We want a four-wheeled security patrol robot for outdoor sites. The buyers are security contractors who guard logistics yards and campuses, and who run it from their own control rooms and on their own docks. Plan on about 100 a year. It patrols at 1 m/s or more, gets over a 50 mm kerb and takes 15° ramps. It must also stand on those ramps with the power off. Yards are tight, so it has to turn on the spot and move straight sideways. One charge must last an eight-hour shift.

Gates and vans limit it to 900 mm long, 650 mm wide with the wheels at any angle, and 1150 mm high with the camera pointing anywhere. Keep it under 95 kg, because two people have to push a dead one up a van's ramp. The docks are for 48 V packs and give 55 V at 18 A through two brushes. These sit on the centre line behind the robot, 186 and 228 mm above the ground. The electrics should be IP65, as it works in rain and gets hosed down.

The guard needs a zoom camera for day and night that looks all the way round and 25° up and down, with its lens at least 800 mm off the ground. He also wants a fixed view to every side, a voice people can hear, and warning lights. If the robot touches somebody it must stop, and so must a button on it, without relying on software. From patrol speed on the level it should stand within half a metre. A technician should be able to change a wheel or the battery on site with hand tools.

---

**What the ground asks of the wheels**

I budget 75 kg, but with brakes and braces I estimate nearer 83 kg, so I size the drive for 83 kg, or 814 N. A 15° ramp pulls back with 814 × sin 15° = 211 N. On 200 mm wheels that is 21 N m, or 5.3 N m each if all four drive. The kerb is harder. A 200 mm wheel meets a 50 mm edge 60° from its lowest point, and lifting a rear wheel's 220 N over it takes up to 220 × 0.087 = 19 N m. A 150 mm wheel would meet it at 71°, so I stay with 200.

Moving sideways decides the steering. Skid steering can't do it. Mecanum wheels can, but going sideways their small rollers would meet the kerb, not the full wheel. So each wheel steers ±90° on its own, and at 48° all four point round the robot's middle for a turn on the spot.

Drive shafts through such a joint would be clumsy. I put a direct-drive motor in each hub, so that only a cable passes the steering axis. It gives 12 N m, 26 at peak, and 760°/s, which is 1.33 m/s. Each hub also has an 8 N m brake that holds when unpowered. Four make 32 N m, or 320 N at the tyres, enough for 23°. The wheel runs on two 6003 bearings. The inner one locates it and the outer one floats.

**Steering and springing**

Turning a standing tyre takes about 0.8 × 220 N × 54 mm / 4 = 2.4 N m. A 100 W gearmotor with 0.32 N m goes through 25:1 and a 2:1 spur pair. That is 16 N m before losses, and I rate it at 12. The kingpin's two 6005 bearings stand 36 mm apart. A skidding tyre's 176 N of side force, 238 mm below the lower one, loads them with up to 1.3 kN; they stand roughly 6.5 kN. The kingpin is hollow, with a 10 mm bore for the 7 mm wheel cable.

An 8 mm S355 leg runs down the wheel's inner side. I take 1.7 kN at the wheel for a drop off the kerb. At 40 mm from the leg's middle this makes 68 N m. Beside the axle's hole 30 mm of plate is left, and it sees about 214 MPa, where S355 yields at 355. Fatigue at the hole's edge is still to be worked out.

On a rigid frame one wheel would hang on uneven ground and take its drive and brake with it. Each corner therefore has two equal 100 mm arms and a coil-over damper, with about 10 mm of travel each way. The 32 N/mm spring works at 0.53 of the wheel's movement, so the wheel feels 9 N/mm. The kerb load reaches the damper's upper pin as 3.2 kN in the middle of a span of about 80 mm. A 12 mm pin of tempered 42CrMo4 bends with some 360 MPa. An 8 mm one would see over 1200 MPa, and the steel yields at 900. The lower pin is 8 mm, but spans only 38 mm and sees up to 600.

**What lies between the wheels**

Measured lengthwise, a steered tyre comes within 98 mm of the robot's middle. The battery, 140 × 290 × 105 mm, lies across the robot in a tray that ends at 82 mm, so 16 mm stay free. Standing it above the floor would free that room but lift 9 kg. Ahead of and behind the tray, two steel channels each hold two servo drivers, and each driver runs one wheel and its steering.

Tray, channels and end plates are 3 mm S355, laser cut, bent and welded. At 100 a year this needs no tools of its own. Two bulkheads on turned posts carry each axle's arms, and an aluminium bridge joins the towers above.

**Keeping water out where it matters**

Sealing the whole shell would mean metres of joint between formed panels, with four open wheel arches. I let the shell shed rain and seal what is inside: the welded electronics box, the driver channels, the hubs and the camera. The control boards in nose and tail are potted, with screwed M8 and M12 sockets. The safety edges' plugs have three poles and the other M8 leads four, so they can't be swapped. The nose's two lamps are potted too, as bare boards would get wet behind the visor. The buttons, sensors and sockets in the shell and behind its tail hatch are bought to at least IP65, and so is the fan under the roof: an IP55 one would stand the hose, but let some dust in.

The shell's painted panels are 3 mm ABS, vacuum formed and routed. A hundred sets don't justify injection moulds, and each panel needs only one form, which it must come off in one direction. The head and the mast's covers are sintered nylon, because they are full of bosses and ports.

**The lookout**

A 40 × 40 × 3 mm aluminium tube carries the head. Somebody pushing at the head's top, 790 mm up, tips the robot forwards or backwards at about 814 × 0.2 / 0.79 = 206 N. That bends the tube with 22 MPa beside its cable port, so the tube won't give way. The head's four 80 mm M4 spacers get about 2 N m each at their studs. That bends an M4 core with some 680 MPa, and A2-70 stainless steel yields at 450, so they must become M6 and then be tested.

The camera pans on a hollow spindle with an 18-way slip ring, because a looped cable would end the all-round view. Worm-geared steppers hold both axes without brakes. Pan has 2 N m, mainly for seals and a felt drag washer. Tilt has 1 N m; even 1.6 kg hung 30 mm off the axis needs only 0.47. Zoom block, stepper and emitters can make 15 W. Nylon would keep that in, so the case is investment-cast aluminium. With about 0.08 m² of surface at 10 W/m²K it warms by some 20 K.

Five fixed cameras in the head look forward, to both sides and back. A lidar stands on the roof on metal posts, and four ultrasonic sensors watch both ends. A horn speaker sits in the nose, and red and blue lenses wrap the head.

**Stopping without software**

The rubber safety edges on both bumpers and the stop button's contacts are to lie in series with the contactor, a stop relay and the drivers' safe-torque-off inputs. A press or a broken wire then removes torque and drops the brakes. This circuit isn't in the model yet; it must be drawn and its faults worked through. A 24 V hand pack in a socket behind the tail hatch frees the brakes of a dead robot.

**Building and mending it**

The frame is welded and coated first. Then come the drivers, the towers, arms and finished corners, the box, the bridge with its mast, the battery and the shell. The side panels follow, and the head and camera go on last. No cable runs over the outside of the shell. Wheel cables climb the legs, and the head's cables run inside the mast. A wheel comes off with its cover left on, by one axle nut and one plug. For the battery, the right side panel comes off by three screws and two lamp plugs, its door by two, and four M6 screws release the pack from below. It slides off a blind-mate socket.

**Against the brief**

- Speed: met, 1.33 m/s.
- Ramp: met, 5.3 of 12 N m to climb, and the brakes hold to 23°.
- Kerb: 19 of 26 N m; grip is to be tested.
- Turning on the spot and moving sideways: met.
- Length: met, 800 mm.
- Width: met, 516 mm over the body and about 565 mm with the wheels turned.
- Height: met, about 985 mm with the camera level and about 1035 mm at full up-tilt.
- Mass: 75 kg budgeted and 83 kg estimated, both under 95; to be weighed with the larger pack, the scanners and the added edges. At 95 kg the kerb would take 22 of 26 N m, and the brakes would hold to 20°. Pushing it dead up a 15° ramp would take 241 N from two people; how its wheels are set straight without power must be worked out.
- Shift: missed with every load on. 48 V × 30 Ah / 180 W = 8.0 h, with no reserve for an ageing pack. All 24 V and 12 V loads together would take 166 W of that before the converter's losses and leave at most 14 W for driving; at 90% efficiency they take 184 W, and nothing is left. The pack must grow. By how much is to be tested with driving and scanners, and it takes part of the 12 kg left under 95. The turned tyres leave only 16 mm lengthwise, so tray and pack must grow upwards and the electronics box must move up; its room under the bridge is to be checked.
- Dock: met in height and current. The strips are at both heights and 14 mm tall, so brushes may stand 7 mm off. Diode and fuse are rated at 25 A, and the dock gives 18. The strips lie 20 mm inside the bumper's face; the buyers must say whether their brushes reach over it, and if not, the strips must move out.
- IP65: to be tested for box, channels, battery, hubs, potted boards and camera. The fan under the roof, the nose's lamps, the buttons, key switch, capped charge socket, lidar, ultrasonic sensors, antennas and safety edges are specified to IP65. For buttons, key switch and charge socket that often covers only the face, so they must be ordered with sealed backs too, as these lie in the unsealed shell. Missed in the head, which must be sealed, once it is worked out how warm its electronics then get.
- Camera: met by day, endless pan, 28° down and 32° up, lens at 928 mm when level and about 880 fully down. By night four 1 W infrared emitters light the view; their reach is to be tested, and the zoom block needs a switched infrared filter. The case clears its pedestal by only about 2 mm at full up-tilt.
- Fixed views, voice and lights: fitted; how far the voice carries is to be tested. The recorder has four channels for six cameras, so a six-channel one is needed. It reaches the control rooms by 4G/5G, and the buyers must be asked about coverage.
- Stopping distance: 1.33² / (2 × 3.9) = 0.23 m plus the brakes' delay, so about 0.3 m: met. Down a 15° ramp it grows to about 0.8 m. At 95 kg the brakes slow it by only 3.4 m/s², so it would take 0.33 m on the level and over 1.1 m down that ramp.
- Stop on touch and by button: fitted at the bumpers and on the roof, but not shown until the stop circuit is drawn; missed above the bumpers and on the flanks. The rubber is also only 15 mm thick, so at full speed the robot still pushes what it hits. The lidar slows it only through software, so safety laser scanners made for outdoors must open the stop loop before contact whichever way it drives, sideways and backwards too, over 0.33 m off plus what their own delay adds. A safety speed monitor must hold it to 0.4 m/s down ramps, where even 95 kg then stop in about 0.2 m, and may bridge the scanners only for docking at 0.1 m/s, with the edges live. Nose, tail and flanks need safety edges in that loop too, those on the flanks outside the turned tyres, where 42 mm a side are left.
- Hand-tool service: met, once the robot is jacked up.

Two more things to watch. The mast hides about 22° behind from the lidar, which leaves that sector to the tail's sensors and the rear camera. The camera case's 3 mm walls lie far from the casting gate, so the first castings need a leak test.

I haven't yet drawn the scanners with their speed monitor, the added edges, the stop circuit, the head's sealing and M6 spacers or the larger pack into the model that follows. All of these hold up its release, the first three because people could be hurt.

design.py (build123d, millimetres) builds the pieces and their assembly, and ends with product, the parts list, where each made piece names the folder of its shop programs. Part 1 of 6:

FILE: design.py
"""Four-wheel-steered security patrol robot. X is forward, Y to the robot's left, Z up; the origin is on the floor between the axles."""
from collections import defaultdict
from functools import cache
from math import acos, atan2, cos, degrees, hypot, pi, radians, sin, sqrt, tan

from build123d import *


# ---- Axes
AXLE_X, TRACK_Y, WHEEL_D, WHEEL_W = 200, 180, 200, 54
AXLE_Z = WHEEL_D / 2
MAST_X, TILT_Z = -218, 901
LIDAR_X = 103
STEER_RANGE = 90
TILT_RANGE = (-28, 32)

# ---- Body skin: the sides lean in above and below a bowed belt line
WALL, SEAM, LAP_GAP = 3, 1, 0.1
HALF_WIDTH, WIDEST_X, SIDE_BOW = 258, -50, 5200
BELT_Z, BELT_PEAK_X, BELT_BOW = 243, -70, 5500
UPPER_LEAN, LOWER_LEAN, SILL_TUCK = 12, 7.5, 17
SILL_Z, KNEE_Z, SKIN_FOOT, SKIN_TOP = 86, 109, 70, 470
# Rings: tail centre x, tail corner x y, side from x to x, nose corner x y, nose centre x
SILL_RING = (-334, -324, 182, -314, 303, 342, 158, 356)
KNEE_RING = (-349, -341, 199, -330, 306, 347, 168, 363)
BELT_RING = (-366, -357, 212, -340, 308, 358, 168, 375)  # the sides end a little early, to come off their form
TOP_RING = (-312, -304, 166, -293, 307, 335, 128, 348)
TAIL_CREASE_Z, NOSE_CREASE_Z = (211, 215), (172, 160)
NOSE_ROUND = 18
NOSE_SEAM_X, VISOR_SEAM_X = 338, 306
# Scoop in each side: height, floor from x y to x y
SCOOP = [(112, -60, 243, 58, 241), (241, -41, 244, 57, 242), (352, -62, 238, 70, 240)]
SCOOP_RISE, SCOOP_RUN = 20, (60, 42)
ARCHES = [[(78, 60), (121, 208), (284, 203), (321, 60)], [(-312, 60), (-276, 204), (-121, 210), (-78, 60)]]
ARCH_FLOOR_Y, ARCH_ROUND, ARCH_DRAFT, ARCH_LIP = 233, 8, 4, 2  # the returns clear a steered tyre by 6 on full bump
TRIM_R = 7  # the routed edges have round inside corners
SIDE_TOP_EDGE = [(NOSE_SEAM_X, 274), (316, 305), (303, 315), (-5, 393), (-60, 402), (-104, 401), (-114, 401), (-220, 340)]  # it laps 6 under the deck
WING_EDGE = [(VISOR_SEAM_X - SEAM, 304), (VISOR_SEAM_X - SEAM, 387), (292, 398), (100, 425), (-52, 441), (-112, 403), (-112, 392), (-60, 392), (-5, 383)]
NOSE_TOP_EDGE = [(0, 234), (100, 236), (146, 243), (184, 272), (215, 272)]
VISOR_EDGE = [(0, 224), (100, 226), (150, 234), (215, 290), (215, 396), (150, 402), (80, 410), (0, 412)]
LIGHT_LINE = [(50, 235.5), (100, 236.5), (146, 243.7), (174, 265), (174, 272), (158, 272), (140, 254), (112, 250), (68, 249)]
LIGHT_AT = (96, 243)
NOSE_HATCH, NOSE_SLOT = [(100, 60), (80, 213)], (76, 36)
NOSE_RECESS, NOSE_RECESS_X = [(72, 60), (62, 142)], 354 + LAP_GAP
TAIL_TOP_Z, TAIL_HATCH, TAIL_HATCH_Z = 438, (140, 100), 322  # the tail and its service hatch
SONAR_Y, SONAR_Z, BEZEL_D = 148, 197, 34
STRIPS = [(205, 237, -5), (-200, 252, 1)]  # x, z and slope of the light strip over each wheel
STRIP_L, STRIP_W, STRIP_T, STRIP_SINK = 120, 9, 3, 1.5
STRIP_WINDOW, STRIP_LAMP = (110, 6), (120, 12, 5)
SIDE_DROP = 9  # a side comes off by sliding so far down its own lean, and then straight out
SEAT_DRAFT, SEAT_D, FORM_R = 30, 13, 1.5

# ---- Roof: it laps over the sides
ROOF_STAND = WALL + 0.6
ROOF_ROWS = [(-380, 459), (-260, 479), (-100, 494), (60, 488), (230, 460), (400, 411)]  # x, z of the centre line
ROOF_BOW, SHOULDER_R = 2150, 7
ROOF_RINGS = [(320, -358, -352, 200, -338, 296, 352, 184, 380), (505, -338, -332, 165, -316, 296, 336, 148, 364)]
BROW_X, BROW_Z, BROW_R = 322, 411, 780  # the brow's lower edge is an arch
ROOF_EDGE = [(400, 389), (312, 389), (100, 419), (-45, 434), (-60, 430), (-110, 397), (-166, 432)]
DECK_EDGE = [(-167, 431), (-111, 396), (-218, 334), (-321, 334), (-305, 413), (-335, 435), (-400, 435)]
HUMP_Z, HUMP_SLOPE, HUMP_BLEND = 497, 42, 10
HUMP = [(196, 62), (150, 92), (20, 92), (-150, 40)]
BOSS_D, BOSS_Z, BOSS_SLOPE = 134, 505, 60
BUTTON_X, STOP_X = 284, -121
TAIL_LIGHT, TAIL_LIGHT_Z, TAIL_LIGHT_HOLE = (64, 9, 2.5), 446, 5  # on the deck's rear lip
SEAM_STRIP, COLLAR_TOP = (16, 2), 497  # a strip under the seam of roof and deck, and an upstand round the mast's hole

# ---- Mast, sensor head and camera
MAST_ROWS = [(455, -56, 60, 58), (688, -45, 49, 46)]  # z, from x to x about the mast's axis, half width
MAST_CHAMFER, MAST_SPLIT, MAST_GAP, MAST_RIBS = 9, -32, 0.4, (500, 676)
MAST_RECESS, MAST_RECESS_DEPTH = [(-34, 506), (36, 512), (30, 640), (-23, 640)], 7
HEAD_Z, HEAD_KNEE_Z, HEAD_TOP = 688, 724, 790
HEAD_HALF, HEAD_FACE, HEAD_FOOT, HEAD_FOOT_FACE, HEAD_BEVEL = 93, 50, 56, 42, 5
HEAD_WALL, BEACON_T, BEACON_TOP, BEACON_X = 4, 2, 748, 82
CORNER_LAMP, CORNER_LAMP_AT, LENS_SCREW = (32, 19, 5), (67, BEACON_TOP - 12), (24, 702.5)
PAN_D, PAN_SPLIT_Z, PEDESTAL_EAVE, PEDESTAL_TOP, PEDESTAL_RIDGE = 114, 820, 840, 858, 17
CASE_ROWS = [(-92, 44, -19, 62), (96, 47, -25, 76)]  # x about the tilt axis, half width, from z to z
CASE_ROUND, CASE_HEEL, CASE_WALL, LENS_Z = 21, 9, 3, 27
HOOD_T, HOOD_GAP = 2.5, 0.5
HOOD_EDGE = [(121, 82), (112, 72), (96, 58), (30, 43), (-26, 26), (-70, 30), (-93, 40), (-100, 68)]
YOKE_Y, YOKE_T, YOKE_D, YOKE_NECK, YOKE_FOOT = 51, 9, 68, 34, 836
YOKE_SCREWS, YOKE_CABLE_Z, YOKE_COVER_T = [(-10.5, 842), (10.5, 842)], 848, 2
YOKE_PORT_D, YOKE_SEAL, YOKE_GLAND, PEDESTAL_LEAD = 8, (10, 1.5), (13.2, 1.15), 1  # an O-ring seals the cable's way from the pedestal into each arm
HOOD_SCREWS, HOOD_THREAD = (-50, 50), 6
PAN_FLANGE_D, PAN_FLANGE_T, HEAD_POSTS = 140, 4, (84, 96)
LIMITER_D, LIMITER_HEAD = 8, (12, 1.5)  # metal sleeves carry the camera's screws through the head's nylon top
HEAD_PORT_D, PAN_GASKET_D, PAN_GASKET_T, PAN_GASKET_GAP = 112, 117, 2, 1.4  # a foam ring in a rebate of the head's top seals under the camera's flange
HEAD_EYES, HEAD_EYE_Z, HEAD_LENS_Z, MIC_Y = (-17, 17), 752, 742, 24
MIC_BEZEL = [(6.5, -1), (13, -1), (13, 2, 0.8), (10.5, 2), (6.5, 0.5)]
EMITTERS = [(y, LENS_Z + z) for y in (-37, 37) for z in (-11, 11)]
WINDOW_D, EMITTER_D, FACE_T = 58, 12, 4
LIDAR_D, LIDAR_H, LIDAR_BASE_T, CAP_D, LIDAR_PCD = 103, 58, 4, 134, 119
LIDAR_SPIGOT = 8  # the posts pass through the roof, so that the lidar stands on metal

# ---- Bumpers and what the nose and tail carry
BUMPER_Z, BUMPER_H, RAIL_T, EDGE_T, BUMPER_KNEE, BUMPER_WING, BUMPER_SWEEP = 100, 24, 8, 15, 165, 58, 25
FRONT_X, REAR_X = 412, 388
POST_Y, POST_D = 118, 16
CONTACT, CONTACT_Z, CONTACT_X = (100, 14), (186, 228), -365  # charging strips on the tail
ANTENNA, ANTENNA_AT = (62, 42), (-272, 145)
# Screw seats in the panels, by x, y, z
SILL_SCREW, DECK_SCREW = (0, 237, 121), (-296, 218, 368)
NOSE_SEAT, HATCH_SCREW_Y = (342, 150, 104), 52  # behind the bumper
TAIL_SEATS = [(-326, 140, 350), (-341, 168, 130)]
# Two magnets hold the tail hatch; a push on its top edge tips it out, and a cord keeps it
HATCH_MAGNET_Y, HATCH_POST_L, POT_D, POT_H, KEEPER_Z, TETHER_Z = 50, 15, 16, 6, (303, 362), 308

# ---- Frame
SHEET, BELLY_Z, SPINE_TOP, DECK_Z, BRIDGE_Z = 3, 88, 204, 207, 385  # the screw heads under the belly clear the floor by 80
TRAY_X, TRAY_Y, SPINE_Y, SPINE_FLANGE_Y, END_X = 82, 214, 68, 90, 310
LID_SCREW_Y, BOX_SCREW_X, LID_SCREW_X = 79, 95, 296
DOOR_TOP, DOOR_FOOT, DOOR_SCREW, DRAIN_Y = 200, 32, (50, 194), 165
HATCH, HATCH_RIM, HATCH_T = (160, 80), 20, 2  # the opening under each pair of drivers
HATCH_SCREWS = [(AXLE_X + u, y) for u in (-88, 0, 88) for y in (-49, 49)]
BULKHEAD_U, BULKHEAD_FOOT, BULKHEAD_SCREW_U, BRIDGE_SCREW_Y, TRUNK_Z = 40.2, 72, 58, 26, 296
TOWER_POSTS, TOWER_POST_D = [(0, 250), (36, 360), (-36, 360)], 14  # they space an axle's two bulkheads, and line up their pivots
GUSSET, GUSSET_AT = (70, 63), [(SPINE_Y - 0.33, 90.5), (SPINE_Y, 109.5)]  # y, z under and over each bumper post's screw; the lower one meets the spine's bend
GUIDE_T, GUIDE_PLAY, GUIDE_END, GUIDE_KEY, BATTERY_HOLE = 5, 0.5, 178, (30, 20, 10), 7.5  # the key: x, width, reach
PLATE_Y, TAB_Z, TAB_Y, LUG_X, LUG_REACH, LUG_W = 196, 282, 172, 292, 40, 26
REAR_PLATE_Y, REAR_PLATE_TOP, EAR_Y, BULKHEAD_TOP_Y = 208, 384, 165, 36
BRIDGE_X, BRIDGE_Y, BRIDGE_HOLE_X, FAN_PITCH = (-280, 296), 62, -80, 71.5
VISOR_SCREW, BUFFER_H = (284, 0), 7
BRIDGE_PROPS, LID_PROPS = [(STOP_X, 36, 100), (275, 44, 50)], [(116, 165, 135), (-116, 165, 147)]  # x, y and length of the pairs of props under the roof
CORE, CORE_TOP, FOOT, FOOT_T, FOOT_PITCH, CORE_FLANGE, CORE_PITCH, CORE_PORT_Z = 40, 695, 110, 6, 90, 76, 60, 425
FLOOR_Z, FLOOR_T, FLOOR_HALF, FLOOR_PORT_D = CORE_TOP + FOOT_T, 5, 56, 20
COVER_SCREWS = [(y, z) for y in (-29, 29) for z in (530, 660)]
HEAD_SCREWS = [(-76, 772), (76, 772)]

# ---- Suspension, steering and wheel, about an axle: u along the robot, y outward
ARM_Y, ARM_L, LOWER_Z, UPPER_Z, ARM_T, ARM_U, FORK_U, EYE_FORK_U = 36, 100, 234, 266, 15, 39, 25, 19
ARM_WINDOW = [(FORK_U, 10), (FORK_U, 34), (EYE_FORK_U, 42), (EYE_FORK_U, 72)]  # it closes in on the damper's eye, to shorten that pin's span
PIN_D, BUSH_D, BUSH_L, PIN_PLAY, PIN_END = 8, 10, 10, 0.04, 3.4
TOP_PIN_D = 12  # the damper's: 1.7 kN at the wheel, off a 50 mm step, bend it with 360 MPa
CLIPS = {PIN_D: (6, 0.8, 12), TOP_PIN_D: (10, 1.3, 20)}  # DIN 6799, by pin: the groove's diameter and width, the clip's diameter
CLIP_PLAY, PIN_PORT = 0.15, 10  # the pins have no head: in service they are pushed out toward the end plates, and through them
BUMP, DROOP = 6, 5.5  # degrees of the arms: 10.5 mm up and 9.5 mm down at the wheel
DAMPER_ARM, DAMPER_L, DAMPER_TOP_Y, EYE_W = 54, 125, 66, 12
DAMPER_TOP_Z = LOWER_Z + sqrt(DAMPER_L ** 2 - (ARM_Y + DAMPER_ARM - DAMPER_TOP_Y) ** 2)
SPRING_SEAT, SPRING_FREE, SPRING_D, SPRING_WIRE, SPRING_COILS = 19, 72, 31, 4.5, 7
SPRING_L = {1: 66, -1: 64.3}  # by end: the rear collars are screwed further down, for the mast's weight
DAMPER_NOSE, RUBBER_GAP = 48, 2.5  # the bump rubber takes the second half of the stroke
LEG_T, LEG_R, LEG_Y, LEG_Z, LEG_W, LEG_PCD = 8, 10, -44, 214, 60, 40
PLUG_Y, PLUG_Z, PLUG_D, PLUG_THREAD, PLUG_ENDS, BRACKET_SCREWS, TIE_ANGLE = -80, 150, 14, 5, (-24, 18), [(-12, 170), (12, 170)], 10  # the wheel's plug, and the tie on the leg's bend
HOUSING_Z, HOUSING_TOP, HOUSING_DECK_T, HOUSING_D, LUG_U, SEAL_PCD = 226, 285, 6, 66, 23.8, 57
KING_BEARINGS, KING_D, KING_BORE, KING_TOP = (232, 268), 25, 10, 330
STEER_M, STEER_TEETH, GEAR_Z, GEAR_W, KEY, KEY_GRIP = 1.5, (20, 40), 287, 12, (5, 14), 0.03
PINION_Y = -STEER_M * sum(STEER_TEETH) / 2
PINION_PLAY, PINION_WASHER, PINION_RECESS, SHAFT_THREAD = 0.02, (12, 2), (16, 3), 8  # the pinion slides onto its key; a screw and washer, which turn in a recess of the deck, hold it to the shaft's shoulder
COVER_TOP, COVER_ROOF, COVER_D, MOTOR_PCD, ENCODER_PITCH = 313, 6, 75, 35, 46
STOP_PIN, STOP_PIN_R, STOP_SLOT, STOP_SWING = (6, 16), 22, 9, 91  # the pin meets the slot's ends 5 degrees past the range, and spares the wheel cable
GEAR_COVER_SCREWS = [(-26, -66), (26, -66), (-29, -28), (29, -28)]
COVER_DOWELS, COVER_DOWEL, ENCODER_PILOT = [(-28.5, -47), (28.5, -47)], (4, 10), 22
RIM_D, RIM_BORE, RIM_W, RIM_PCD, LID_T, LID_SPIGOT, WHEEL_COVER_PCD = 164, 146, 40, 155, 3, 4, 116
HUB_SHIFT, STACK = 3, 26  # the hub lies so far inboard of the tyre's middle; the motor's laminations
WHEEL_BEARING_Z, AXLE_FLATS, LEAD_Z, LEAD_HOLE, STATOR_BORE, RIM_SEAL = 13, 14, 8.5, 7, 22, (146, 1)
AXLE_BORE, AXLE_MOUTH, WHEEL_CABLE_D = 8, (10, 6), 7  # the cable has three phases of 1.5 mm2 and eleven thin cores
BRAKE_D, BRAKE_BORE, BRAKE_T, BRAKE_GAP, ARMATURE_T, BRAKE_PCD, BRAKE_LEAD, WEB_T = 84, 48, 13, 0.3, 3, 60, (37, -8), 4
STATOR_STOP, STOP_FLANGE, SHIM_T = 10, (26, 2), 0.5  # the stator is pressed up to the axle's flange; the shim, picked from 0.3 to 0.8, sets the brake's gap
FIXED_BEARING_Z, CIRCLIP_GROOVE = 16, (37, 1.6)  # the inner bearing alone locates the wheel; its groove takes DIN 472 35 x 1.5
BEARING_GRIP, AXLE_PLAY = 0.01, 0.012  # k6 on the shafts that turn, g6 on the wheels' standing axles

# ---- Pan and tilt drives
PTZ_M, PINION_TEETH, PAN_TEETH, TILT_TEETH, PTZ_GEAR_W = 0.8, 18, 72, 36, 6
PAN_BEARINGS, PAN_GEAR_Z, PAN_PLATE_PCD, TABLE_PCD, PAN_MOTOR_TURN = (806, 813), 797, 101, 90, 52
PAN_BOSS_D, PAN_BOSS_TOP, THIN_SEAL, DRAG_WASHER, DRAG_GAP = 96, PAN_SPLIT_Z + 5, 4, (48, 60, 2), 1.5  # the boss rises under the pedestal's skirt
PAN_DOWEL, PAN_DOWEL_PLAY, PAN_DOWEL_SLOT, STEPPER_PILOT = (3, 8), 0.02, 4, 10
TILT_BEARING_Y, TILT_SEAT, TILT_GEAR_Y, TRUNNION_HEX, TILT_MOTOR_ANGLE = 38, 32.03, 27, 16, 125
TILT_BOSS_Y, TILT_BOSS_D, TILT_BORE, TRUNNION_LEAD = YOKE_Y - 1.5, 40, 27, 0.5
PLINTH_W, HOOD_RIB, SEAL_WASHER, SLED_SEAT = 17, (8, 10), (10, 1.5), 5  # the sled's screws seat so far under the plinth's top
SLED_RECESS_W, SLED_RECESS_R = SEAL_WASHER[0] + 1, 0.5  # one recess under both screws cores out the plinth ahead of the gate
HOME_AT, HOME_D, HOME_MAGNET = (0, -22), 6, 4  # a magnet in the pan gear passes a reed switch once a turn
STEPPER_SCREWS = [(x, y) for x in (-5, 19) for y in (-11, 11)]
SLED_Z, SLED_T, SLED_WEB_Y = -3, 2, -17
SLED_SCREWS, SLED_SLOT, ZOOM_SCREWS = [(28, 0), (68, 0)], 1.6, [(20, -14), (74, 14)]  # the sled slides in its slots to set the tilt gears' mesh

# ---- Electrics
BATTERY, BATTERY_BOLTS, TERMINAL_Z, HANDLE_Z = (140, 290, 105), (100, 200), 28, 34
DOCK, DOCK_AT, DOCK_NOSE, DOCK_SCREWS = (48, 20, 44), (48, 170), (28, 16, 14), [(32, 170), (64, 170)]  # the socket that the pack slides onto; its nose: width, height, depth in the pack
BOX_X, BOX_Y, BOX_TOP, BOX_T, BOX_RIM, BOX_POST = 108, 185, 320, 2, 18, 6
BOX_FLOOR = DECK_Z + BOX_T
BOX_LID_SCREWS = [*[(x, y) for x in (-116, 116) for y in (-165, -72, 72, 165)], *[(x, y) for x in (-50, 50) for y in (-193, 193)]]
DRIVER_U, DRIVER_Z, DRIVER_T, DRIVER_SCREWS_U = (-50, 102), (96, 178), 32, (-36, 88)
DRIVER_SOCKET, SOCKET_PITCH = (26, 12, 9), 20  # the motors' sockets face the slot between two drivers, over the belly hatch
PORT_U, PORT_Y, FEED_Y, FEED_D, LIP_ROOM_D = (80, 98), 28, 49, 7, 18  # a feed has two cores of 2.5 mm2
# Units in the box: centre x y, size x y z
UNITS = {"Computer": (-22, 121, 120, 110, 60), "Video unit": (-22, -121, 120, 110, 45), "Converter": (74, -134, 54, 84, 36), "Contactor": (74, 118, 50, 46, 56), "Bus block": (68, 0, 28, 60, 34), "Charge diode": (68, -64, 28, 40, 24)}
UNIT_NOTCH, UNIT_FOOT = 10, 3
# The fuse holder passes through the box's left wall, and opens from outside; the shunt regulator lies against the right wall, which cools it
WALL_UNIT_AT, WALL_UNIT_SCREWS, FUSE_BODY, FUSE_FLANGE, FUSE_COVER, SHUNT = (59, 291), [(-36, 0), (36, 0)], (58, 36, 26), (82, 44), (62, 40, 24), (82, 44, 26)
BATTERY_PORTS, BOX_FAN_U, TRUNK_Y, RELEASE_PORT_Y = [(46, 168), (62, 168)], -12, -14, -34
BOARD_T, BOARD_LIFT = 1.6, 8
CHASSIS_BOARD, CHASSIS_AT, CHASSIS_HOLES = (120, 120), (-18, 0), (110, 110)
CHASSIS_PLUGS = {"supply": (44, -50), "front": (50, -10), "rear": (-50, -10), "head": (-50, 14), "front drivers": (50, 14), "rear drivers": (-51, -33), "computer": (-24, 53), "video": (-24, -53), "contactor": (34, 53),
                 "stop": (-24, 22), "fan": (10, 53), "box fan": (-4, 53), "brake supply": (9, -53), "release": (-40, -53), "charge": (-7, -53)}
NODE_BOARD, NODE_HOLES = (76, 46), (68, 38)
NODE_PLUGS = {"trunk": (0, 17), "lamp 1": (-32, 9), "lamp 2": (32, 9), "lamp 3": (-32, 0), "lamp 4": (32, 0), "sonar 1": (-30, -9), "sonar 2": (30, -9), "edge": (-8, -18), "aux 1": (8, -18), "aux 2": (19, 17)}
NODE_LIFT, TUB, TUB_T, TUB_H, TUB_SCREWS = 5, (82, 66), 2, 19, [(-47, -10), (47, -10)]
# The sealed sockets in a tub's two long walls, M12 for the trunk and M8 for the other leads: their place along the wall, and which wall
TUB_SOCKETS = {"lamp 1": (-32.5, 1), "trunk": (0, 1), "aux 2": (19.5, 1), "lamp 2": (32.5, 1), "lamp 3": (-32.5, -1), "sonar 1": (-19.5, -1), "edge": (-6.5, -1), "aux 1": (6.5, -1), "sonar 2": (19.5, -1), "lamp 4": (32.5, -1)}
TRUNK_M, LEAD_M, SOCKET_Z, SOCKET_NECK, SOCKET_H, SOCKET_THREAD = 12, 8, 10.5, 8, 7, 5
PLUG_L, REAR_SPARES, EDGE_PORT_D = {LEAD_M: 24, TRUNK_M: 36}, ("lamp 2", "aux 1", "aux 2"), 12
NODE_AT, HEAD_NODE_X, HUB, HUB_SCREWS = [(0, 240), (104, 280)], -34, (34, 30, 60, 20), [(44, -25), (44, 25)]
LAMP_BOARD, LAMP_HOLES, LAMP_WINDOW, LAMP_PLUG = (84, 12), 76, (64, 6), 22
LAMP_LIFT, LAMP_GASKET_T, REAR_PORT_Z = 25, 1, 284
SPEAKER_Z, SPEAKER_PITCH, SPEAKER_GASKET_T, SERVICE = 121, 74, 1, [(-22, TAIL_HATCH_Z), (22, TAIL_HATCH_Z)]
RELEASE_AT, RELEASE_DEPTH = (-36, 291), 12  # the socket for the brakes' release pack, behind the tail hatch
# Holes in the box's lid: x, y
LID_PORTS = {"lidar": (20, 90), "head video": (-70, -90), "left antenna": (-70, -120), "right antenna": (-70, -150), "head": (-68, 14), "stop": (-42, 22), "fan": (-8, 53), "remote": (-70, 73)}
CLEAR = {3: 3.4, 4: 4.5, 5: 5.5, 6: 6.6, 8: 9}
PITCH = {3: 0.5, 4: 0.7, 5: 0.8, 6: 1, 8: 1.25}
PANEL_HOLE, ANTENNA_HOLE = 22.5, 8  # 22 mm panel holes, IEC 60947-5-1
CLINCH_HOLE, STANDOFF_HOLE = {4: 5.4, 5: 6.4}, {3: 4.2, 4: 7.1}
GASKET_T, GASKET_GAP = 3, 2  # the covers stop on their standoffs, with the foam squeezed by a third
GROMMET_D, TRUNK_PORT_D, HEAD_PANEL_T, LUG_T, BUMPER_CAP_T = 12, 40, 2, 2, 8
CORE_WALL, LIDAR_FIX, CONTACT_SCREW_Y, BLOCK_SCREW_Y, BLOCK_FOOT = 3, 80, 40, 43, 7
STUD, RING_LUG = (4, 12), (11, 13, 0.8)  # the lug: its barrel's offset and length, and its tongue
M3_THREAD, ARMATURE_THREAD, RIM_THREAD, YOKE_THREAD, LIDAR_POST_THREAD, TOWER_THREAD, POST_THREAD = 7, 6, 9, 9, 11, 14, 16  # depths of the blind threads


# ================================================================ Drawing aids
def tand(angle):
    return tan(radians(angle))


def polar(radius, angle):
    return (radius * cos(radians(angle)), radius * sin(radians(angle)))


def ring_of(diameter, count, start=0):
    return [polar(diameter / 2, start + 360 * k / count) for k in range(count)]


def grid(a, b):
    return [(i * a / 2, j * b / 2) for i in (1, -1) for j in (1, -1)]


def both_sides(half):
    """A closed outline from the points of its right half."""
    return [*half, *[(-u, v) for u, v in reversed(half) if u]]


def flipped(points):
    """The same points, seen from below."""
    return [(x, -y) for x, y in points]


def outline(points, radius=0, inside=0):
    """A flat polygon with all its corners rounded, or only its inside ones."""
    if sum(a[0] * b[1] - b[0] * a[1] for a, b in zip(points, [*points[1:], points[0]])) < 0:
        points = points[::-1]
    hollow = [Vector(b) for a, b, c in zip([points[-1], *points], points, [*points[1:], points[0]]) if (Vector(b) - a).normalized().cross((Vector(c) - b).normalized()).Z < -0.05]
    with BuildSketch() as sketch:
        Polygon(*points, align=None)
        if radius:
            fillet(sketch.vertices(), radius)
        elif inside and hollow:
            fillet([v for v in sketch.vertices() if any((Vector(v) - p).length < 1e-6 for p in hollow)], inside)
    return sketch.sketch


def disc(diameter, at=(0, 0)):
    with BuildSketch() as sketch:
        with Locations(at):
            Circle(diameter / 2)
    return sketch.sketch


def plate(width, height, radius, at=(0, 0)):
    with BuildSketch() as sketch:
        with Locations(at):
            if radius == height / 2:
                SlotOverall(width, height)
            elif radius:
                RectangleRounded(width, height, radius)
            else:
                Rectangle(width, height)
    return sketch.sketch


def prism(sketch, plane, start, end):
    """A sketch on a plane, drawn out between two heights over it."""
    with BuildPart() as part:
        with BuildSketch(plane.offset(start)):
            add(sketch)
        extrude(amount=end - start)
    return part.part


def along_y(sketch, start, end):
    return prism(sketch, Plane.XZ, -end, -start)


def along_x(sketch, start, end):
    return prism(sketch, Plane.YZ, start, end)


def pocket(sketch, plane, inset=0, draft=SEAT_DRAFT, depth=30, rounded=True):
    """A drafted recess whose floor is the sketch; with inset, the back of a sheet formed over it."""
    with BuildPart() as part:
        with BuildSketch(plane.offset(-inset)):
            add(sketch)
            if inset:
                offset(amount=inset * tand(45 - draft / 2))
        with BuildSketch(plane.offset(depth)):
            add(sketch)
            offset(amount=inset / cos(radians(draft)) + depth * tand(draft))
        loft(ruled=True)
        if rounded:
            fillet(part.faces().sort_by(Axis(plane.origin, plane.z_dir))[0].edges(), FORM_R + 0.6 * inset)
    return part.part


def inset_polygon(points, by):
    """The corners of an anticlockwise polygon, moved in level so that each edge shifts by that much."""
    moved = []
    for a, b, c in zip([points[-1], *points], points, [*points[1:], points[0]]):
        n, m = (Vector(p.Y - q.Y, q.X - p.X).normalized() for p, q in ((a, b), (b, c)))
        moved.append(b + (n + m) * (by / (1 + n.dot(m))))
    return moved


def half_section(points):
    """A turned piece's outline (r, z); a third number chamfers that corner."""
    corners = []
    for a, b, c in zip([points[-1], *points], points, [*points[1:], points[0]]):
        here = Vector(b[:2])
        corners += [tuple(here + (Vector(other[:2]) - here).normalized() * b[2])[:2] for other in (a, c)] if len(b) > 2 else [b]
    return corners


def turned(points):
    with BuildPart() as part:
        with BuildSketch(Plane.XZ):
            add(outline(half_section(points)))
        revolve(axis=Axis.Z)
    return part.part


def sleeve(bore, outside, z0, z1, edge=0.3):
    """The outline of a plain ring with broken edges."""
    return [(bore / 2, z0, edge), (outside / 2, z0, edge), (outside / 2, z1, edge), (bore / 2, z1, edge)]


def holes(plane, points, diameter, depth, sink=0):
    """Holes into the face that lies on a plane, countersunk to that diameter."""
    r = diameter / 2
    tool = turned([(0, 0), (sink / 2, 0), (r, r - sink / 2), (r, -depth), (0, -depth)] if sink else [(0, 0), (r, 0), (r, -depth), (0, -depth)])
    return [plane.location * Pos(*point) * tool for point in points]


def sunk_holes(plane, points, m, depth):
    """Seats for ISO 10642 screws."""
    return holes(plane, points, CLEAR[m], depth, 2.24 * m + 0.1)


def tapped_holes(plane, points, m, depth):
    """Blind threads, drilled three pitches deeper."""
    core, floor = (m - PITCH[m]) / 2, depth + 3 * PITCH[m]
    tool = turned([(0, 0), (m / 2, 0), (m / 2, -depth), (core, -depth), (core, -floor), (0, -floor - 0.6 * core)])
    return [plane.location * Pos(*point) * tool for point in points]


def level(z, up=1):
    return Plane((0, 0, z), (1, 0, 0), (0, 0, up))


def bent(points, t=SHEET, r=None):
    """The section of a bent sheet: the points run along one face, and the metal lies to their left."""
    r, near = r or t, [Vector(p) for p in points]
    normals = [Vector(a.Y - b.Y, b.X - a.X).normalized() for a, b in zip(near, near[1:])]
    far = [p + (n + m) * (t / (1 + n.dot(m))) for p, n, m in zip(near, [normals[0], *normals], [*normals, normals[-1]])]
    with BuildSketch() as section:
        add(outline([tuple(p)[:2] for p in [*near, *reversed(far)]]))
        for k in range(1, len(near) - 1):
            left = normals[k - 1].cross(normals[k]).Z > 0
            for corner, radius in ((near[k], r + t * left), (far[k], r + t * (not left))):
                fillet(section.vertices().sort_by_distance(corner)[0], radius)
    return section.sketch


def teeth(module, count, backlash):
    """Involute teeth of 20 degrees, the first on +X."""
    pitch, base = module * count / 2, module * count / 2 * cos(radians(20))
    root, tip = pitch - 1.25 * module, pitch + module
    roll = lambda r: sqrt(max(r * r / base ** 2 - 1, 0)) - acos(min(base / r, 1))
    half = lambda r: degrees((pi * module / 2 - backlash) / (2 * pitch) + roll(pitch) - roll(r))
    radii = [max(base, root) + (tip - max(base, root)) * k / 4 for k in range(5)]
    edges = []
    for k in range(count):
        at = lambda r, side, turn=0: polar(r, 360 * (k + turn) / count + side * half(r))
        for side in (-1, 1):
            edges.append(Edge.make_spline([Vector(at(r, side)) for r in radii]))
            if root < base:
                edges.append(Edge.make_line(at(root, side), at(base, side)))
        edges += [Edge.make_three_point_arc(at(tip, -1), at(tip, 0), at(tip, 1)), Edge.make_three_point_arc(at(root, 1), at(root, 0, 0.5), at(root, -1, 1))]
    face = Face(Wire.combine(edges)[0])
    return face if face.normal_at().Z > 0 else -face


def facing(axis, at):
    """A plane through a point, looking along an axis, with its x level."""
    axis = Vector(axis)
    return Plane(at, x_dir=Vector(0, 0, 1).cross(axis) if abs(axis.Z) < 0.9 else Vector(0, 1, 0).cross(axis), z_dir=axis)


def tangent(shape, start, way):
    """The plane that touches a shape where a line from outside first meets it."""
    point, normal = min(shape.find_intersection_points(Axis(start, way)), key=lambda hit: (hit[0] - Vector(start)).length)
    return facing(normal, point)


# ================================================================ The skin
def belt_z(x):
    return BELT_Z - (x - BELT_PEAK_X) ** 2 / BELT_BOW


def side_y(x, z):
    rise = z - belt_z(x)
    return HALF_WIDTH - (x - WIDEST_X) ** 2 / SIDE_BOW - abs(rise) * tand(UPPER_LEAN if rise > 0 else LOWER_LEAN)


def ring_corners(ring, z=None, tuck=0):
    """The control points of one ring, anticlockwise from the nose; without z it follows the belt line."""
    tail_x, tail_corner_x, tail_y, rear_x, front_x, nose_corner_x, nose_y, nose_x = ring
    front, middle, rear = (Vector(x, side_y(x, z or belt_z(x)) - tuck, z or belt_z(x)) for x in (front_x, (front_x + rear_x) / 2, rear_x))
    left = [Vector(nose_corner_x, nose_y, z or NOSE_CREASE_Z[0]), front, middle * 2 - (front + rear) / 2, rear, Vector(tail_corner_x, tail_y, z or TAIL_CREASE_Z[1])]
    nose = Vector(nose_x, 0, z or NOSE_CREASE_Z[1]) * 2 - Vector(left[0].X, 0, left[0].Z)
    tail = Vector(tail_x, 0, z or TAIL_CREASE_Z[0]) * 2 - Vector(left[-1].X, 0, left[-1].Z)
    return [nose, *left, tail, *[Vector(p.X, -p.Y, p.Z) for p in reversed(left)]]


def ring_wire(corners, inset, lean=UPPER_LEAN, lift=0):
    """One ring, moved in; its sides move further than its ends, because they lean."""
    ends, sides = inset_polygon(corners, inset), inset_polygon(corners, inset / cos(radians(lean)))
    p = [sides[k] + Vector(0, 0, lift) if k in (2, 3, 9, 10) else ends[k] for k in range(12)]
    a, b, c, d = (p[k] + (p[j] - p[k]).normalized() * NOSE_ROUND for k, j in ((1, 0), (1, 2), (11, 10), (11, 0)))
    runs = [(d, p[0], a), (a, p[1], b), (b, p[2]), p[2:5], p[4:6], p[5:8], p[7:9], p[8:11], (p[10], c), (c, p[11], d)]
    return Wire([Edge.make_bezier(*run) for run in runs])


def skin_rings():
    return [ring_corners(SILL_RING, SKIN_FOOT, SILL_TUCK), ring_corners(KNEE_RING, KNEE_Z), ring_corners(BELT_RING), ring_corners(TOP_RING, SKIN_TOP)]


@cache
def skin(inset=0):
    """The body's outer form, or the form that lies so far inside it."""
    sill, knee, belt, top = skin_rings()
    return Solid.make_loft([ring_wire(sill, inset, 24), ring_wire(knee, inset, 0, inset / 6), ring_wire(belt, inset), ring_wire(top, inset)], ruled=True)


def scoop(inset):
    run0, run1 = SCOOP_RUN
    sections = [Wire.make_polygon([(x0 - run0 - inset / 4, y0 + SCOOP_RISE - inset, z), (x0 - inset / 4, y0 - inset, z), (x1 + inset / 4, y1 - inset, z), (x1 + run1 + inset / 4, y1 + SCOOP_RISE - inset, z)]) for z, x0, y0, x1, y1 in SCOOP]
    return Solid.make_loft(sections, ruled=True)


def arch_pocket(points, inset):
    """The return round a wheel arch."""
    with BuildPart() as part:
        with BuildSketch(Plane.XZ.offset(inset - ARCH_FLOOR_Y)):
            add(outline(points, ARCH_ROUND))
            offset(amount=ARCH_LIP + inset * tand(45 - ARCH_DRAFT / 2))
        extrude(amount=-45, taper=-ARCH_DRAFT)
        fillet(part.faces().sort_by(Axis.Y)[0].edges(), FORM_R + 0.75 * inset)
    return part.part


@cache
def strip_plane(k):
    """The floor of the groove for a light strip, on the left side."""
    x, z, slope = STRIPS[k]
    touch = tangent(skin(), (x, 400, z), (0, -1, 0))
    return Plane(touch.origin - touch.z_dir * STRIP_SINK, touch.x_dir.rotate(Axis((0, 0, 0), touch.z_dir), -slope), touch.z_dir)


def mirrored(plane):
    """The same plane on the robot's right side."""
    flip = lambda v: Vector(v.X, -v.Y, v.Z)
    return Plane(flip(plane.origin), -flip(plane.x_dir), flip(plane.z_dir))


@cache
def side_form(inset=0):
    """The left side before it is trimmed."""
    with BuildPart() as form:
        add(skin(inset))
        add(scoop(inset), mode=Mode.SUBTRACT)
        for arch in ARCHES:
            add(arch_pocket(arch, inset), mode=Mode.SUBTRACT)
        for k in range(len(STRIPS)):
            add(pocket(plate(STRIP_L + 2, STRIP_W + 2, STRIP_W / 2 + 1), strip_plane(k), inset, depth=6), mode=Mode.SUBTRACT)
        add(pocket(disc(SEAT_D), sill_seat(1), inset, depth=10), mode=Mode.SUBTRACT)
    return form.part


def rear_edge(top, inset_x=0, inset_y=0):
    """Where the sides end and the tail begins, from the sill up to a height."""
    sill, knee, belt, roof = (ring[4] + Vector(inset_x, -inset_y, 0) for ring in skin_rings())
    return [knee + (sill - knee) * ((KNEE_Z - SILL_Z) / (KNEE_Z - SKIN_FOOT)), knee, belt, belt + (roof - belt) * ((top - belt.Z) / (roof.Z - belt.Z))]


def side_trim():
    edge = [(p.X, p.Z) for p in rear_edge(SIDE_TOP_EDGE[-1][1], inset_x=2.5)]
    with BuildSketch() as trim:
        add(outline([*SIDE_TOP_EDGE, *reversed(edge), (NOSE_SEAM_X, edge[0][1])], inside=TRIM_R))
        for arch in ARCHES:
            add(outline(arch, ARCH_ROUND), mode=Mode.SUBTRACT)
    return trim.sketch


@cache
def make_left_side():
    with BuildPart() as side:
        add(side_form())
        add(along_y(side_trim(), 150, 270), mode=Mode.INTERSECT)
        add(side_form(WALL), mode=Mode.SUBTRACT)
        for k in range(len(STRIPS)):
            centre = strip_plane(k).origin - strip_plane(k).z_dir * WALL / 2
            add(along_y(strip_window(k), centre.Y - 20, centre.Y + 20), mode=Mode.SUBTRACT)
        add(prism(disc(CLEAR[5]), sill_seat(1), -6, 6), mode=Mode.SUBTRACT)
    return side.part


def sill_seat(side):
    x, y, z = SILL_SCREW
    return facing((0, side, 0), (x, side * y, z))


def strip_window(k):
    centre = strip_plane(k).origin - strip_plane(k).z_dir * WALL / 2
    with BuildSketch() as window:
        with Locations((centre.X, centre.Z)):
            SlotOverall(*STRIP_WINDOW, rotation=degrees(atan2(-strip_plane(k).x_dir.Z, -strip_plane(k).x_dir.X)))
    return window.sketch


def make_right_side():
    with BuildPart() as side:
        add(mirror(make_left_side(), Plane.XZ, mode=Mode.PRIVATE))
    return side.part


GLAZING = WALL + LAP_GAP  # visor and wings lie behind the panels and are bonded to them


def wing_trim():
    return outline(WING_EDGE, inside=TRIM_R)


@cache
def make_left_wing():
    with BuildPart() as wing:
        add(skin(GLAZING))
        add(along_y(wing_trim(), 150, 270), mode=Mode.INTERSECT)
        add(skin(GLAZING + WALL), mode=Mode.SUBTRACT)
    return wing.part


def make_right_wing():
    with BuildPart() as wing:
        add(mirror(make_left_wing(), Plane.XZ, mode=Mode.PRIVATE))
    return wing.part


def visor_trim():
    with BuildSketch() as trim:
        add(outline(both_sides(VISOR_EDGE), inside=TRIM_R))
        with Locations(*both_sides([LIGHT_AT])):  # the lamps shine through to the light lines
            SlotOverall(*LAMP_WINDOW, mode=Mode.SUBTRACT)
    return trim.sketch


def make_visor():
    with BuildPart() as visor:
        add(skin(GLAZING))
        add(along_x(visor_trim(), VISOR_SEAM_X + 2, 400), mode=Mode.INTERSECT)
        add(skin(GLAZING + WALL), mode=Mode.SUBTRACT)
    return visor.part


def light_line(side):
    with BuildPart() as lens:
        add(skin())
        add(along_x(outline([(side * y, z) for y, z in LIGHT_LINE]), NOSE_SEAM_X + SEAM, 400), mode=Mode.INTERSECT)
        add(skin(WALL), mode=Mode.SUBTRACT)
    return lens.part


def make_left_light_line():
    return light_line(1)


def make_right_light_line():
    return light_line(-1)


def nose_opening(grow=0):
    return outline(both_sides([(y + grow, z + grow) for y, z in NOSE_HATCH]), 12 + grow)


def nose_hatch_trim():
    with BuildSketch() as trim:
        add(nose_opening())
        add(plate(300, 60, 0, (0, SILL_Z - 30)), mode=Mode.SUBTRACT)
        add(plate(*NOSE_SLOT, TRIM_R, (0, SILL_Z)), mode=Mode.SUBTRACT)  # the speaker's mouth
    return trim.sketch


def nose_seats():
    return [facing((1, 0, 0), (NOSE_SEAT[0], side * NOSE_SEAT[1], NOSE_SEAT[2])) for side in (1, -1)]


@cache
def nose_form(inset=0):
    with BuildPart() as form:
        add(skin(inset))
        for seat in nose_seats():
            add(pocket(disc(SEAT_D), seat, inset, depth=15), mode=Mode.SUBTRACT)
    return form.part


def nose_trim():
    with BuildSketch() as trim:
        add(outline(both_sides([*NOSE_TOP_EDGE, (NOSE_TOP_EDGE[-1][0], SILL_Z)]), inside=TRIM_R))
        add(nose_opening(SEAM), mode=Mode.SUBTRACT)
        with Locations((SONAR_Y, SONAR_Z), (-SONAR_Y, SONAR_Z)):
            Circle(BEZEL_D / 2, mode=Mode.SUBTRACT)
        with Locations((POST_Y, BUMPER_Z), (-POST_Y, BUMPER_Z)):
            Circle(POST_D / 2 + 1, mode=Mode.SUBTRACT)
    return trim.sketch


def make_nose():
    with BuildPart() as nose:
        add(nose_form())
        add(along_x(nose_trim(), NOSE_SEAM_X + SEAM + LAP_GAP, 400), mode=Mode.INTERSECT)
        add(nose_form(WALL), mode=Mode.SUBTRACT)
        for seat in nose_seats():
            add(prism(disc(CLEAR[5]), seat, -6, 6), mode=Mode.SUBTRACT)
    return nose.part


@cache
def nose_hatch_form(inset=0):
    with BuildPart() as form:
        add(skin(inset))
        add(pocket(outline(both_sides(NOSE_RECESS), 5), Plane.YZ.offset(NOSE_RECESS_X), inset, depth=25), mode=Mode.SUBTRACT)
    return form.part


def nose_hatch_seats():
    return [facing((1, 0, 0), (NOSE_RECESS_X, y, BUMPER_Z)) for y in (HATCH_SCREW_Y, -HATCH_SCREW_Y)]


def make_nose_hatch():
    with BuildPart() as hatch:
        add(nose_hatch_form())
        add(along_x(nose_hatch_trim(), 330, 400), mode=Mode.INTERSECT)
        add(nose_hatch_form(WALL), mode=Mode.SUBTRACT)
        for seat in nose_hatch_seats():
            add(holes(seat, [(0, 0)], CLEAR[5], 6), mode=Mode.SUBTRACT)
    return hatch.part


def tail_seats():
    return [facing((-1, 0, 0), (x, side * y, z)) for x, y, z in TAIL_SEATS for side in (1, -1)]


@cache
def tail_form(inset=0):
    with BuildPart() as form:
        add(skin(inset))
        for seat in tail_seats():
            add(pocket(disc(SEAT_D), seat, inset, depth=20), mode=Mode.SUBTRACT)
    return form.part


def tail_hatch_trim(grow=0):
    return plate(TAIL_HATCH[0] + 2 * grow, TAIL_HATCH[1] + 2 * grow, 10 + grow, (0, TAIL_HATCH_Z))


def tail_trim():
    with BuildSketch() as trim:
        add(outline(both_sides([(p.Y, p.Z) for p in rear_edge(TAIL_TOP_Z, inset_y=WALL + 2)])))
        add(tail_hatch_trim(SEAM), mode=Mode.SUBTRACT)
        with Locations((SONAR_Y, SONAR_Z), (-SONAR_Y, SONAR_Z)):
            Circle(BEZEL_D / 2, mode=Mode.SUBTRACT)
        with Locations((POST_Y, BUMPER_Z), (-POST_Y, BUMPER_Z)):
            Circle(POST_D / 2 + 1, mode=Mode.SUBTRACT)
        with Locations(*[(0, z) for z in CONTACT_Z]):
            RectangleRounded(CONTACT[0] + 8, CONTACT[1] + 8, TRIM_R, mode=Mode.SUBTRACT)
        with Locations((0, BUMPER_Z)):  # the safety edge's plug
            Circle(EDGE_PORT_D / 2, mode=Mode.SUBTRACT)
    return trim.sketch


def make_tail():
    with BuildPart() as tail:
        add(tail_form())
        add(along_x(tail_trim(), -400, -280), mode=Mode.INTERSECT)
        add(tail_form(WALL), mode=Mode.SUBTRACT)
        for seat in tail_seats():
            add(prism(disc(CLEAR[5]), seat, -6, 6), mode=Mode.SUBTRACT)
    return tail.part


def make_tail_hatch():
    with BuildPart() as hatch:
        add(skin())
        add(along_x(tail_hatch_trim(), -400, -280), mode=Mode.INTERSECT)
        add(skin(WALL), mode=Mode.SUBTRACT)
    return hatch.part


KEEPER_X = -END_X - SHEET - HATCH_POST_L - POT_H - LUG_T


def make_hatch_keeper():
    """Its upper leg is bonded to the tail hatch, and its lower one hangs square before a magnet."""
    foot, top = KEEPER_Z
    low, high = (tangent(skin(WALL + LAP_GAP / 2), (-400, HATCH_MAGNET_Y + POT_D / 2, z), (1, 0, 0)).origin.X for z in KEEPER_Z)
    knee = foot + (top - foot) * (KEEPER_X - low) / (high - low)
    with BuildPart() as keeper:
        add(along_y(bent([(high, top), (KEEPER_X, knee), (KEEPER_X, foot)], LUG_T), -POT_D / 2, POT_D / 2))
        add(along_x(disc(3, (0, TETHER_Z)), KEEPER_X, KEEPER_X + LUG_T), mode=Mode.SUBTRACT)
    return keeper.part


# ---- Roof and rear deck
@cache
def crown(inset=0):
    """All that lies under the roof's crowned top."""
    sections = []
    for x, z in ROOF_ROWS:
        eave, drop = z - inset * 1.02 - 270 ** 2 / ROOF_BOW, 2 * 270 ** 2 / ROOF_BOW
        top = Edge.make_bezier((x, -270, eave), (x, 0, eave + drop), (x, 270, eave))
        sections.append(Wire([top, *Wire.make_polygon([(x, 270, eave), (x, 270, 300), (x, -270, 300), (x, -270, eave)], close=False).edges()]))
    return Solid.make_loft(sections)


@cache
def stop_plane():
    return tangent(plain_roof(), (STOP_X, 0, 600), (0, 0, -1)).offset(-1.5)

@cache
def button_plane():
    return tangent(plain_roof(), (BUTTON_X, 0, 600), (0, 0, -1)).offset(-1)


@cache
def antenna_plane(side):
    return tangent(plain_roof(), (ANTENNA_AT[0], side * ANTENNA_AT[1], 600), (0, 0, -1)).offset(-1.5)


@cache
def tail_light_plane():
    return tangent(plain_roof(), (-500, 0, TAIL_LIGHT_Z), (1, 0, 0))


@cache
def plain_roof(inset=0):
    with BuildPart() as form:
        add(Solid.make_loft([ring_wire(ring_corners(ring, z, -ROOF_STAND), inset) for z, *ring in ROOF_RINGS], ruled=True))
        add(crown(inset), mode=Mode.INTERSECT)
        fillet(max(form.faces(), key=lambda face: face.center().Z).edges(), SHOULDER_R - inset)
    return form.part


@cache
def roof_form(inset=0):
    with BuildPart() as form:
        add(plain_roof(inset))
        hump = pocket(outline(both_sides([(y, x) for x, y in HUMP]), 14), Plane((0, 0, HUMP_Z), (0, 1, 0), (0, 0, -1)), -inset, HUMP_SLOPE, 45, False)
        boss = pocket(disc(BOSS_D), Plane((LIDAR_X, 0, BOSS_Z), z_dir=(0, 0, -1)), -inset, BOSS_SLOPE, 12, False)
        add(hump.fillet(HUMP_BLEND - inset, hump.faces().sort_by(Axis.Z)[-1].edges()))
        fillet(max(form.faces(), key=lambda face: len(face.inner_wires())).inner_wires()[0].edges(), 3 + inset)
        add(boss)
        add(pocket(disc(47), stop_plane(), inset, depth=12), mode=Mode.SUBTRACT)
        add(pocket(disc(42), button_plane(), inset, depth=6), mode=Mode.SUBTRACT)
    return form.part


def roof_trim():
    return outline([*ROOF_EDGE, (ROOF_EDGE[-1][0], 520), (ROOF_EDGE[0][0], 520)], inside=TRIM_R)


def brow_arch():
    return disc(2 * BROW_R, (0, BROW_Z - BROW_R))


def lidar_screws():
    return [(LIDAR_X + x, y) for x, y in ring_of(LIDAR_PCD, 4, 45)]


def roof_ports():
    return [Plane((LIDAR_X, 0, BOSS_Z)), stop_plane(), button_plane()]


def make_roof():
    with BuildPart() as roof:
        add(roof_form())
        add(along_y(roof_trim(), -260, 260), mode=Mode.INTERSECT)
        add(roof_form(WALL), mode=Mode.SUBTRACT)
        add(along_x(brow_arch(), BROW_X, 400), mode=Mode.SUBTRACT)
        add(holes(level(BOSS_Z), lidar_screws(), LIDAR_SPIGOT + 0.2, 8), mode=Mode.SUBTRACT)
        for seat in roof_ports():
            add(holes(seat, [(0, 0)], PANEL_HOLE, 8), mode=Mode.SUBTRACT)
    return roof.part


def deck_seat(side):
    x, y, z = DECK_SCREW
    return facing((0, side, 0), (x, side * y, z))


def mast_hole():
    return plate(CORE_FLANGE + 4, CORE_FLANGE + 4, 10, (MAST_X, 0))


@cache
def deck_form(inset=0):
    with BuildPart() as form:
        add(plain_roof(inset))
        for side in (1, -1):
            add(pocket(plate(ANTENNA[0] + 2, ANTENNA[1] + 2, 6.5), antenna_plane(side), inset, depth=6), mode=Mode.SUBTRACT)
            add(pocket(disc(SEAT_D), deck_seat(side), inset, depth=10), mode=Mode.SUBTRACT)
    return form.part


def deck_trim():
    return outline([*DECK_EDGE, (DECK_EDGE[-1][0], 520), (DECK_EDGE[0][0], 520)], inside=TRIM_R)


def make_deck():
    with BuildPart() as deck:
        add(deck_form())
        add(along_y(deck_trim(), -260, 260), mode=Mode.INTERSECT)
        add(deck_form(WALL), mode=Mode.SUBTRACT)
        add(prism(mast_hole(), Plane.XY, 450, 520), mode=Mode.SUBTRACT)
        for side in (1, -1):
            add(holes(deck_seat(side), [(0, 0)], CLEAR[5], 6) + holes(antenna_plane(side), [(0, 0)], ANTENNA_HOLE, 6), mode=Mode.SUBTRACT)
        add(holes(tail_light_plane(), [(0, 0)], TAIL_LIGHT_HOLE, 6), mode=Mode.SUBTRACT)
    return deck.part


def make_mast_collar():
    """Rain that runs in under the mast's cover goes round it, and off the deck."""
    with BuildPart() as collar:
        with BuildSketch(level(COLLAR_TOP)):
            add(mast_hole())
            offset(amount=WALL)
            add(mast_hole(), mode=Mode.SUBTRACT)
        extrude(amount=-30)
        add(crown(-LAP_GAP), mode=Mode.SUBTRACT)
    return collar.part


# ---- Mast, head and camera forms, each about the mast's axis
def octagon(x0, x1, y, cut_x, z, inset=0):
    corners = [(x1, y - cut_x), (x1 - cut_x, y), (x0 + cut_x, y), (x0, y - cut_x)]
    points = [Vector(u, v, z) for u, v in [*corners, *[(u, -v) for u, v in reversed(corners)]]]
    return Wire.make_polygon(inset_polygon(points, inset))


@cache
def mast_form(inset=0):
    (z0, _, _, y0), (z1, _, _, y1) = MAST_ROWS
    with BuildPart() as form:
        add(Solid.make_loft([octagon(x0, x1, y, MAST_CHAMFER, z, inset) for z, x0, x1, y in MAST_ROWS], ruled=True))
        fillet([edge for edge in form.edges() if edge.length > z1 - z0 - 1], 8 - inset)
        for side in (1, -1):
            floor = Plane((0, side * (y0 - MAST_RECESS_DEPTH), z0), (-side, 0, 0), (0, side * (z1 - z0), y0 - y1))
            add(pocket(outline([(-side * x, z - z0) for x, z in MAST_RECESS], 4), floor, inset, 35, 10, False), mode=Mode.SUBTRACT)
    return form.part


@cache
def head_form(inset=0):
    cut, foot_cut, shift = HEAD_HALF - HEAD_FACE, HEAD_FOOT - HEAD_FOOT_FACE, inset * tand(22.5)
    rows = [(HEAD_FOOT, foot_cut, HEAD_Z, inset * sqrt(2)), (HEAD_HALF, cut, HEAD_KNEE_Z + shift, inset), (HEAD_HALF, cut, HEAD_TOP - HEAD_BEVEL - shift, inset), (HEAD_HALF, cut, HEAD_TOP - inset, HEAD_BEVEL + shift)]
    return Solid.make_loft([octagon(-half, half, half, corner, z, by) for half, corner, z, by in rows], ruled=True)


def case_form(inset=0, start=CASE_ROWS[0][0], end=CASE_ROWS[1][0]):
    """The camera's tapering body between two stations."""
    (x0, *rear), (x1, *front) = CASE_ROWS
    with BuildPart() as form:
        for x in (start, end):
            y, low, high = (a + (b - a) * (x - x0) / (x1 - x0) for a, b in zip(rear, front))
            with BuildSketch(Plane.YZ.offset(x)):
                add(plate(2 * (y - inset), high - low - 2 * inset, CASE_ROUND - inset, (0, (low + high) / 2)))
        loft(ruled=True)
    return form.part


# ================================================================ Mast, head and camera, each about the mast's axis
def half_space(x, side):
    return prism(plate(400, 1200, 0, (0, 500)), Plane.YZ, *sorted((x, x + side * 200)))


@cache
def mast_cover():
    """Both halves as one: the wall, two ribs that grip the core, and four screw bosses."""
    with BuildPart() as inside:
        for z in MAST_RIBS:
            add(prism(plate(140, 140, 0), Plane.XY, z, z + WALL))
        add(prism(plate(CORE, CORE + 0.6, 0), Plane.XY, 450, 700), mode=Mode.SUBTRACT)
        for y, z in COVER_SCREWS:
            add([along_x(disc(12, (y, z)), -70, MAST_SPLIT + 18), along_x(plate(30, WALL, 0, (y * 1.6, z)), -70, MAST_SPLIT + 18)])
        add(mast_form(WALL / 2), mode=Mode.INTERSECT)
    with BuildPart() as cover:
        add(mast_form())
        add(mast_form(WALL), mode=Mode.SUBTRACT)
        add(inside.part)
        add(Pos(-MAST_X, 0, 0) * crown(-0.4), mode=Mode.SUBTRACT)
        add(prism(plate(200, 200, 0), Plane.XY, HEAD_Z - 0.4, HEAD_Z + 5), mode=Mode.SUBTRACT)
    return cover.part


def make_mast_cover():
    with BuildPart() as cover:
        add(mast_cover())
        add(half_space(MAST_SPLIT, 1), mode=Mode.INTERSECT)
        add(along_x(plate(CORE + 0.6, 400, 0, (0, 600)), MAST_SPLIT, 0), mode=Mode.SUBTRACT)
        add(holes(Plane((MAST_SPLIT, 0, 0), (0, -1, 0), (-1, 0, 0)), COVER_SCREWS, 2.8, 14), mode=Mode.SUBTRACT)
    return cover.part


def make_mast_back():
    with BuildPart() as back:
        add(mast_cover())
        add(half_space(MAST_SPLIT - MAST_GAP, -1) + along_x(plate(CORE, 400, 0, (0, 600)), MAST_SPLIT - 1, 0), mode=Mode.INTERSECT)  # its ribs reach the core
        add(block(5, 20, MAST_RIBS[1] + 1, CORE_TOP - 0.2, (MAST_SPLIT + 3, 0), 1))  # a post under the core's flange keeps the cover down
        add(holes(Plane.YZ.offset(MAST_SPLIT), COVER_SCREWS, 4, 10) + holes(Plane.YZ.offset(MAST_SPLIT - 5), COVER_SCREWS, 7.5, 40), mode=Mode.SUBTRACT)
    return back.part


def beacon_trim(grow=0):
    """The warning lens seen from the side: it wraps the corners and the underside, round the dark side panel."""
    half = [(HEAD_FOOT_FACE + 9, HEAD_Z + 4), (BEACON_X, HEAD_KNEE_Z - 6), (BEACON_X, BEACON_TOP), (HEAD_FACE + 1.5, BEACON_TOP), (HEAD_FACE + 1.5, HEAD_KNEE_Z + 3), (HEAD_FACE - 9, HEAD_KNEE_Z - 7)]
    with BuildSketch() as trim:
        add(outline(both_sides(half), inside=4))
        if grow:
            offset(amount=grow)
    return trim.sketch


def beacon_plane(side):
    """Where a lamp board lies inside the head's underside."""
    return tangent(head_form(HEAD_WALL), (0, side * 200, HEAD_Z + 24), (0, -side, 0))


def corner_plane(end, side):
    """Where a lamp lies inside a corner of the head."""
    x, z = CORNER_LAMP_AT
    return tangent(head_form(HEAD_WALL), (end * x, side * 200, z), (0, -side, 0))


def lens_seats(side):
    x, z = LENS_SCREW
    return [tangent(head_form(), (end * x, side * 200, z), (0, -side, 0)) for end in (1, -1)]


def mic_plane(side):
    return tangent(head_form(), (200, side * MIC_Y, HEAD_Z + 20), (-1, 0, 0))


def head_lenses():
    return [facing(way, Vector(way) * HEAD_HALF + (0, 0, HEAD_LENS_Z)) for way in ((0, 1, 0), (0, -1, 0), (-1, 0, 0))]


@cache
def head_shell():
    with BuildPart() as rebate:
        add(along_y(beacon_trim(0.4), 30, 120))
        add(head_form(BEACON_T + LAP_GAP), mode=Mode.SUBTRACT)
    with BuildPart() as shell:
        add(head_form())
        add([rebate.part, Rot(0, 0, 180) * rebate.part], mode=Mode.SUBTRACT)
        for lens in head_lenses():
            add(prism(disc(38), lens, -1, 3))
        with BuildPart(mode=Mode.SUBTRACT):
            add(head_form(HEAD_WALL))
            for y, z in HEAD_SCREWS:
                add(along_x(plate(28, 26, 5, (y * 1.08, z + 6)), -90, -HEAD_FACE + 18), mode=Mode.SUBTRACT)
        add(holes(level(HEAD_TOP), [(0, 0)], HEAD_PORT_D, 8) + holes(level(HEAD_TOP), grid(*HEAD_POSTS), LIMITER_D + 0.2, 8), mode=Mode.SUBTRACT)
        add(holes(level(HEAD_TOP), [(0, 0)], PAN_GASKET_D, PAN_GASKET_GAP), mode=Mode.SUBTRACT)
        add(holes(level(HEAD_TOP - HEAD_WALL + LIMITER_HEAD[1]), grid(*HEAD_POSTS), LIMITER_HEAD[0] + 0.4, HEAD_WALL), mode=Mode.SUBTRACT)
        for lens in head_lenses():
            add(holes(lens.offset(4), [(0, 0)], 26.2, 12), mode=Mode.SUBTRACT)
        add(holes(Plane.YZ.offset(HEAD_HALF), [(y, HEAD_EYE_Z) for y in HEAD_EYES], 17.2, 8), mode=Mode.SUBTRACT)
        for side in (1, -1):
            add(mic_plane(side).location * turned(MIC_BEZEL))
            add(holes(mic_plane(side), [(0, 0)], 10.2, 6), mode=Mode.SUBTRACT)
            add(prism(plate(*LAMP_WINDOW, 3), beacon_plane(side), -1, HEAD_WALL), mode=Mode.SUBTRACT)
            for x, z in both_sides([CORNER_LAMP_AT]):
                add(along_y(plate(18, 14, 4, (x, z)), *sorted((side * 40, side * 100))), mode=Mode.SUBTRACT)
            for seat in lens_seats(side):
                add(prism(disc(5.5), seat, -HEAD_WALL - 3.5, 1 - HEAD_WALL))
                add(holes(seat, [(0, 0)], 1.8, HEAD_WALL + 4), mode=Mode.SUBTRACT)
    return shell.part


def make_head_shell():
    with BuildPart() as shell:
        add(head_shell())
        add(half_space(-HEAD_FACE, 1), mode=Mode.INTERSECT)
        add(holes(Plane((-HEAD_FACE, 0, 0), (0, -1, 0), (-1, 0, 0)), HEAD_SCREWS, 2.8, 14), mode=Mode.SUBTRACT)
    return shell.part
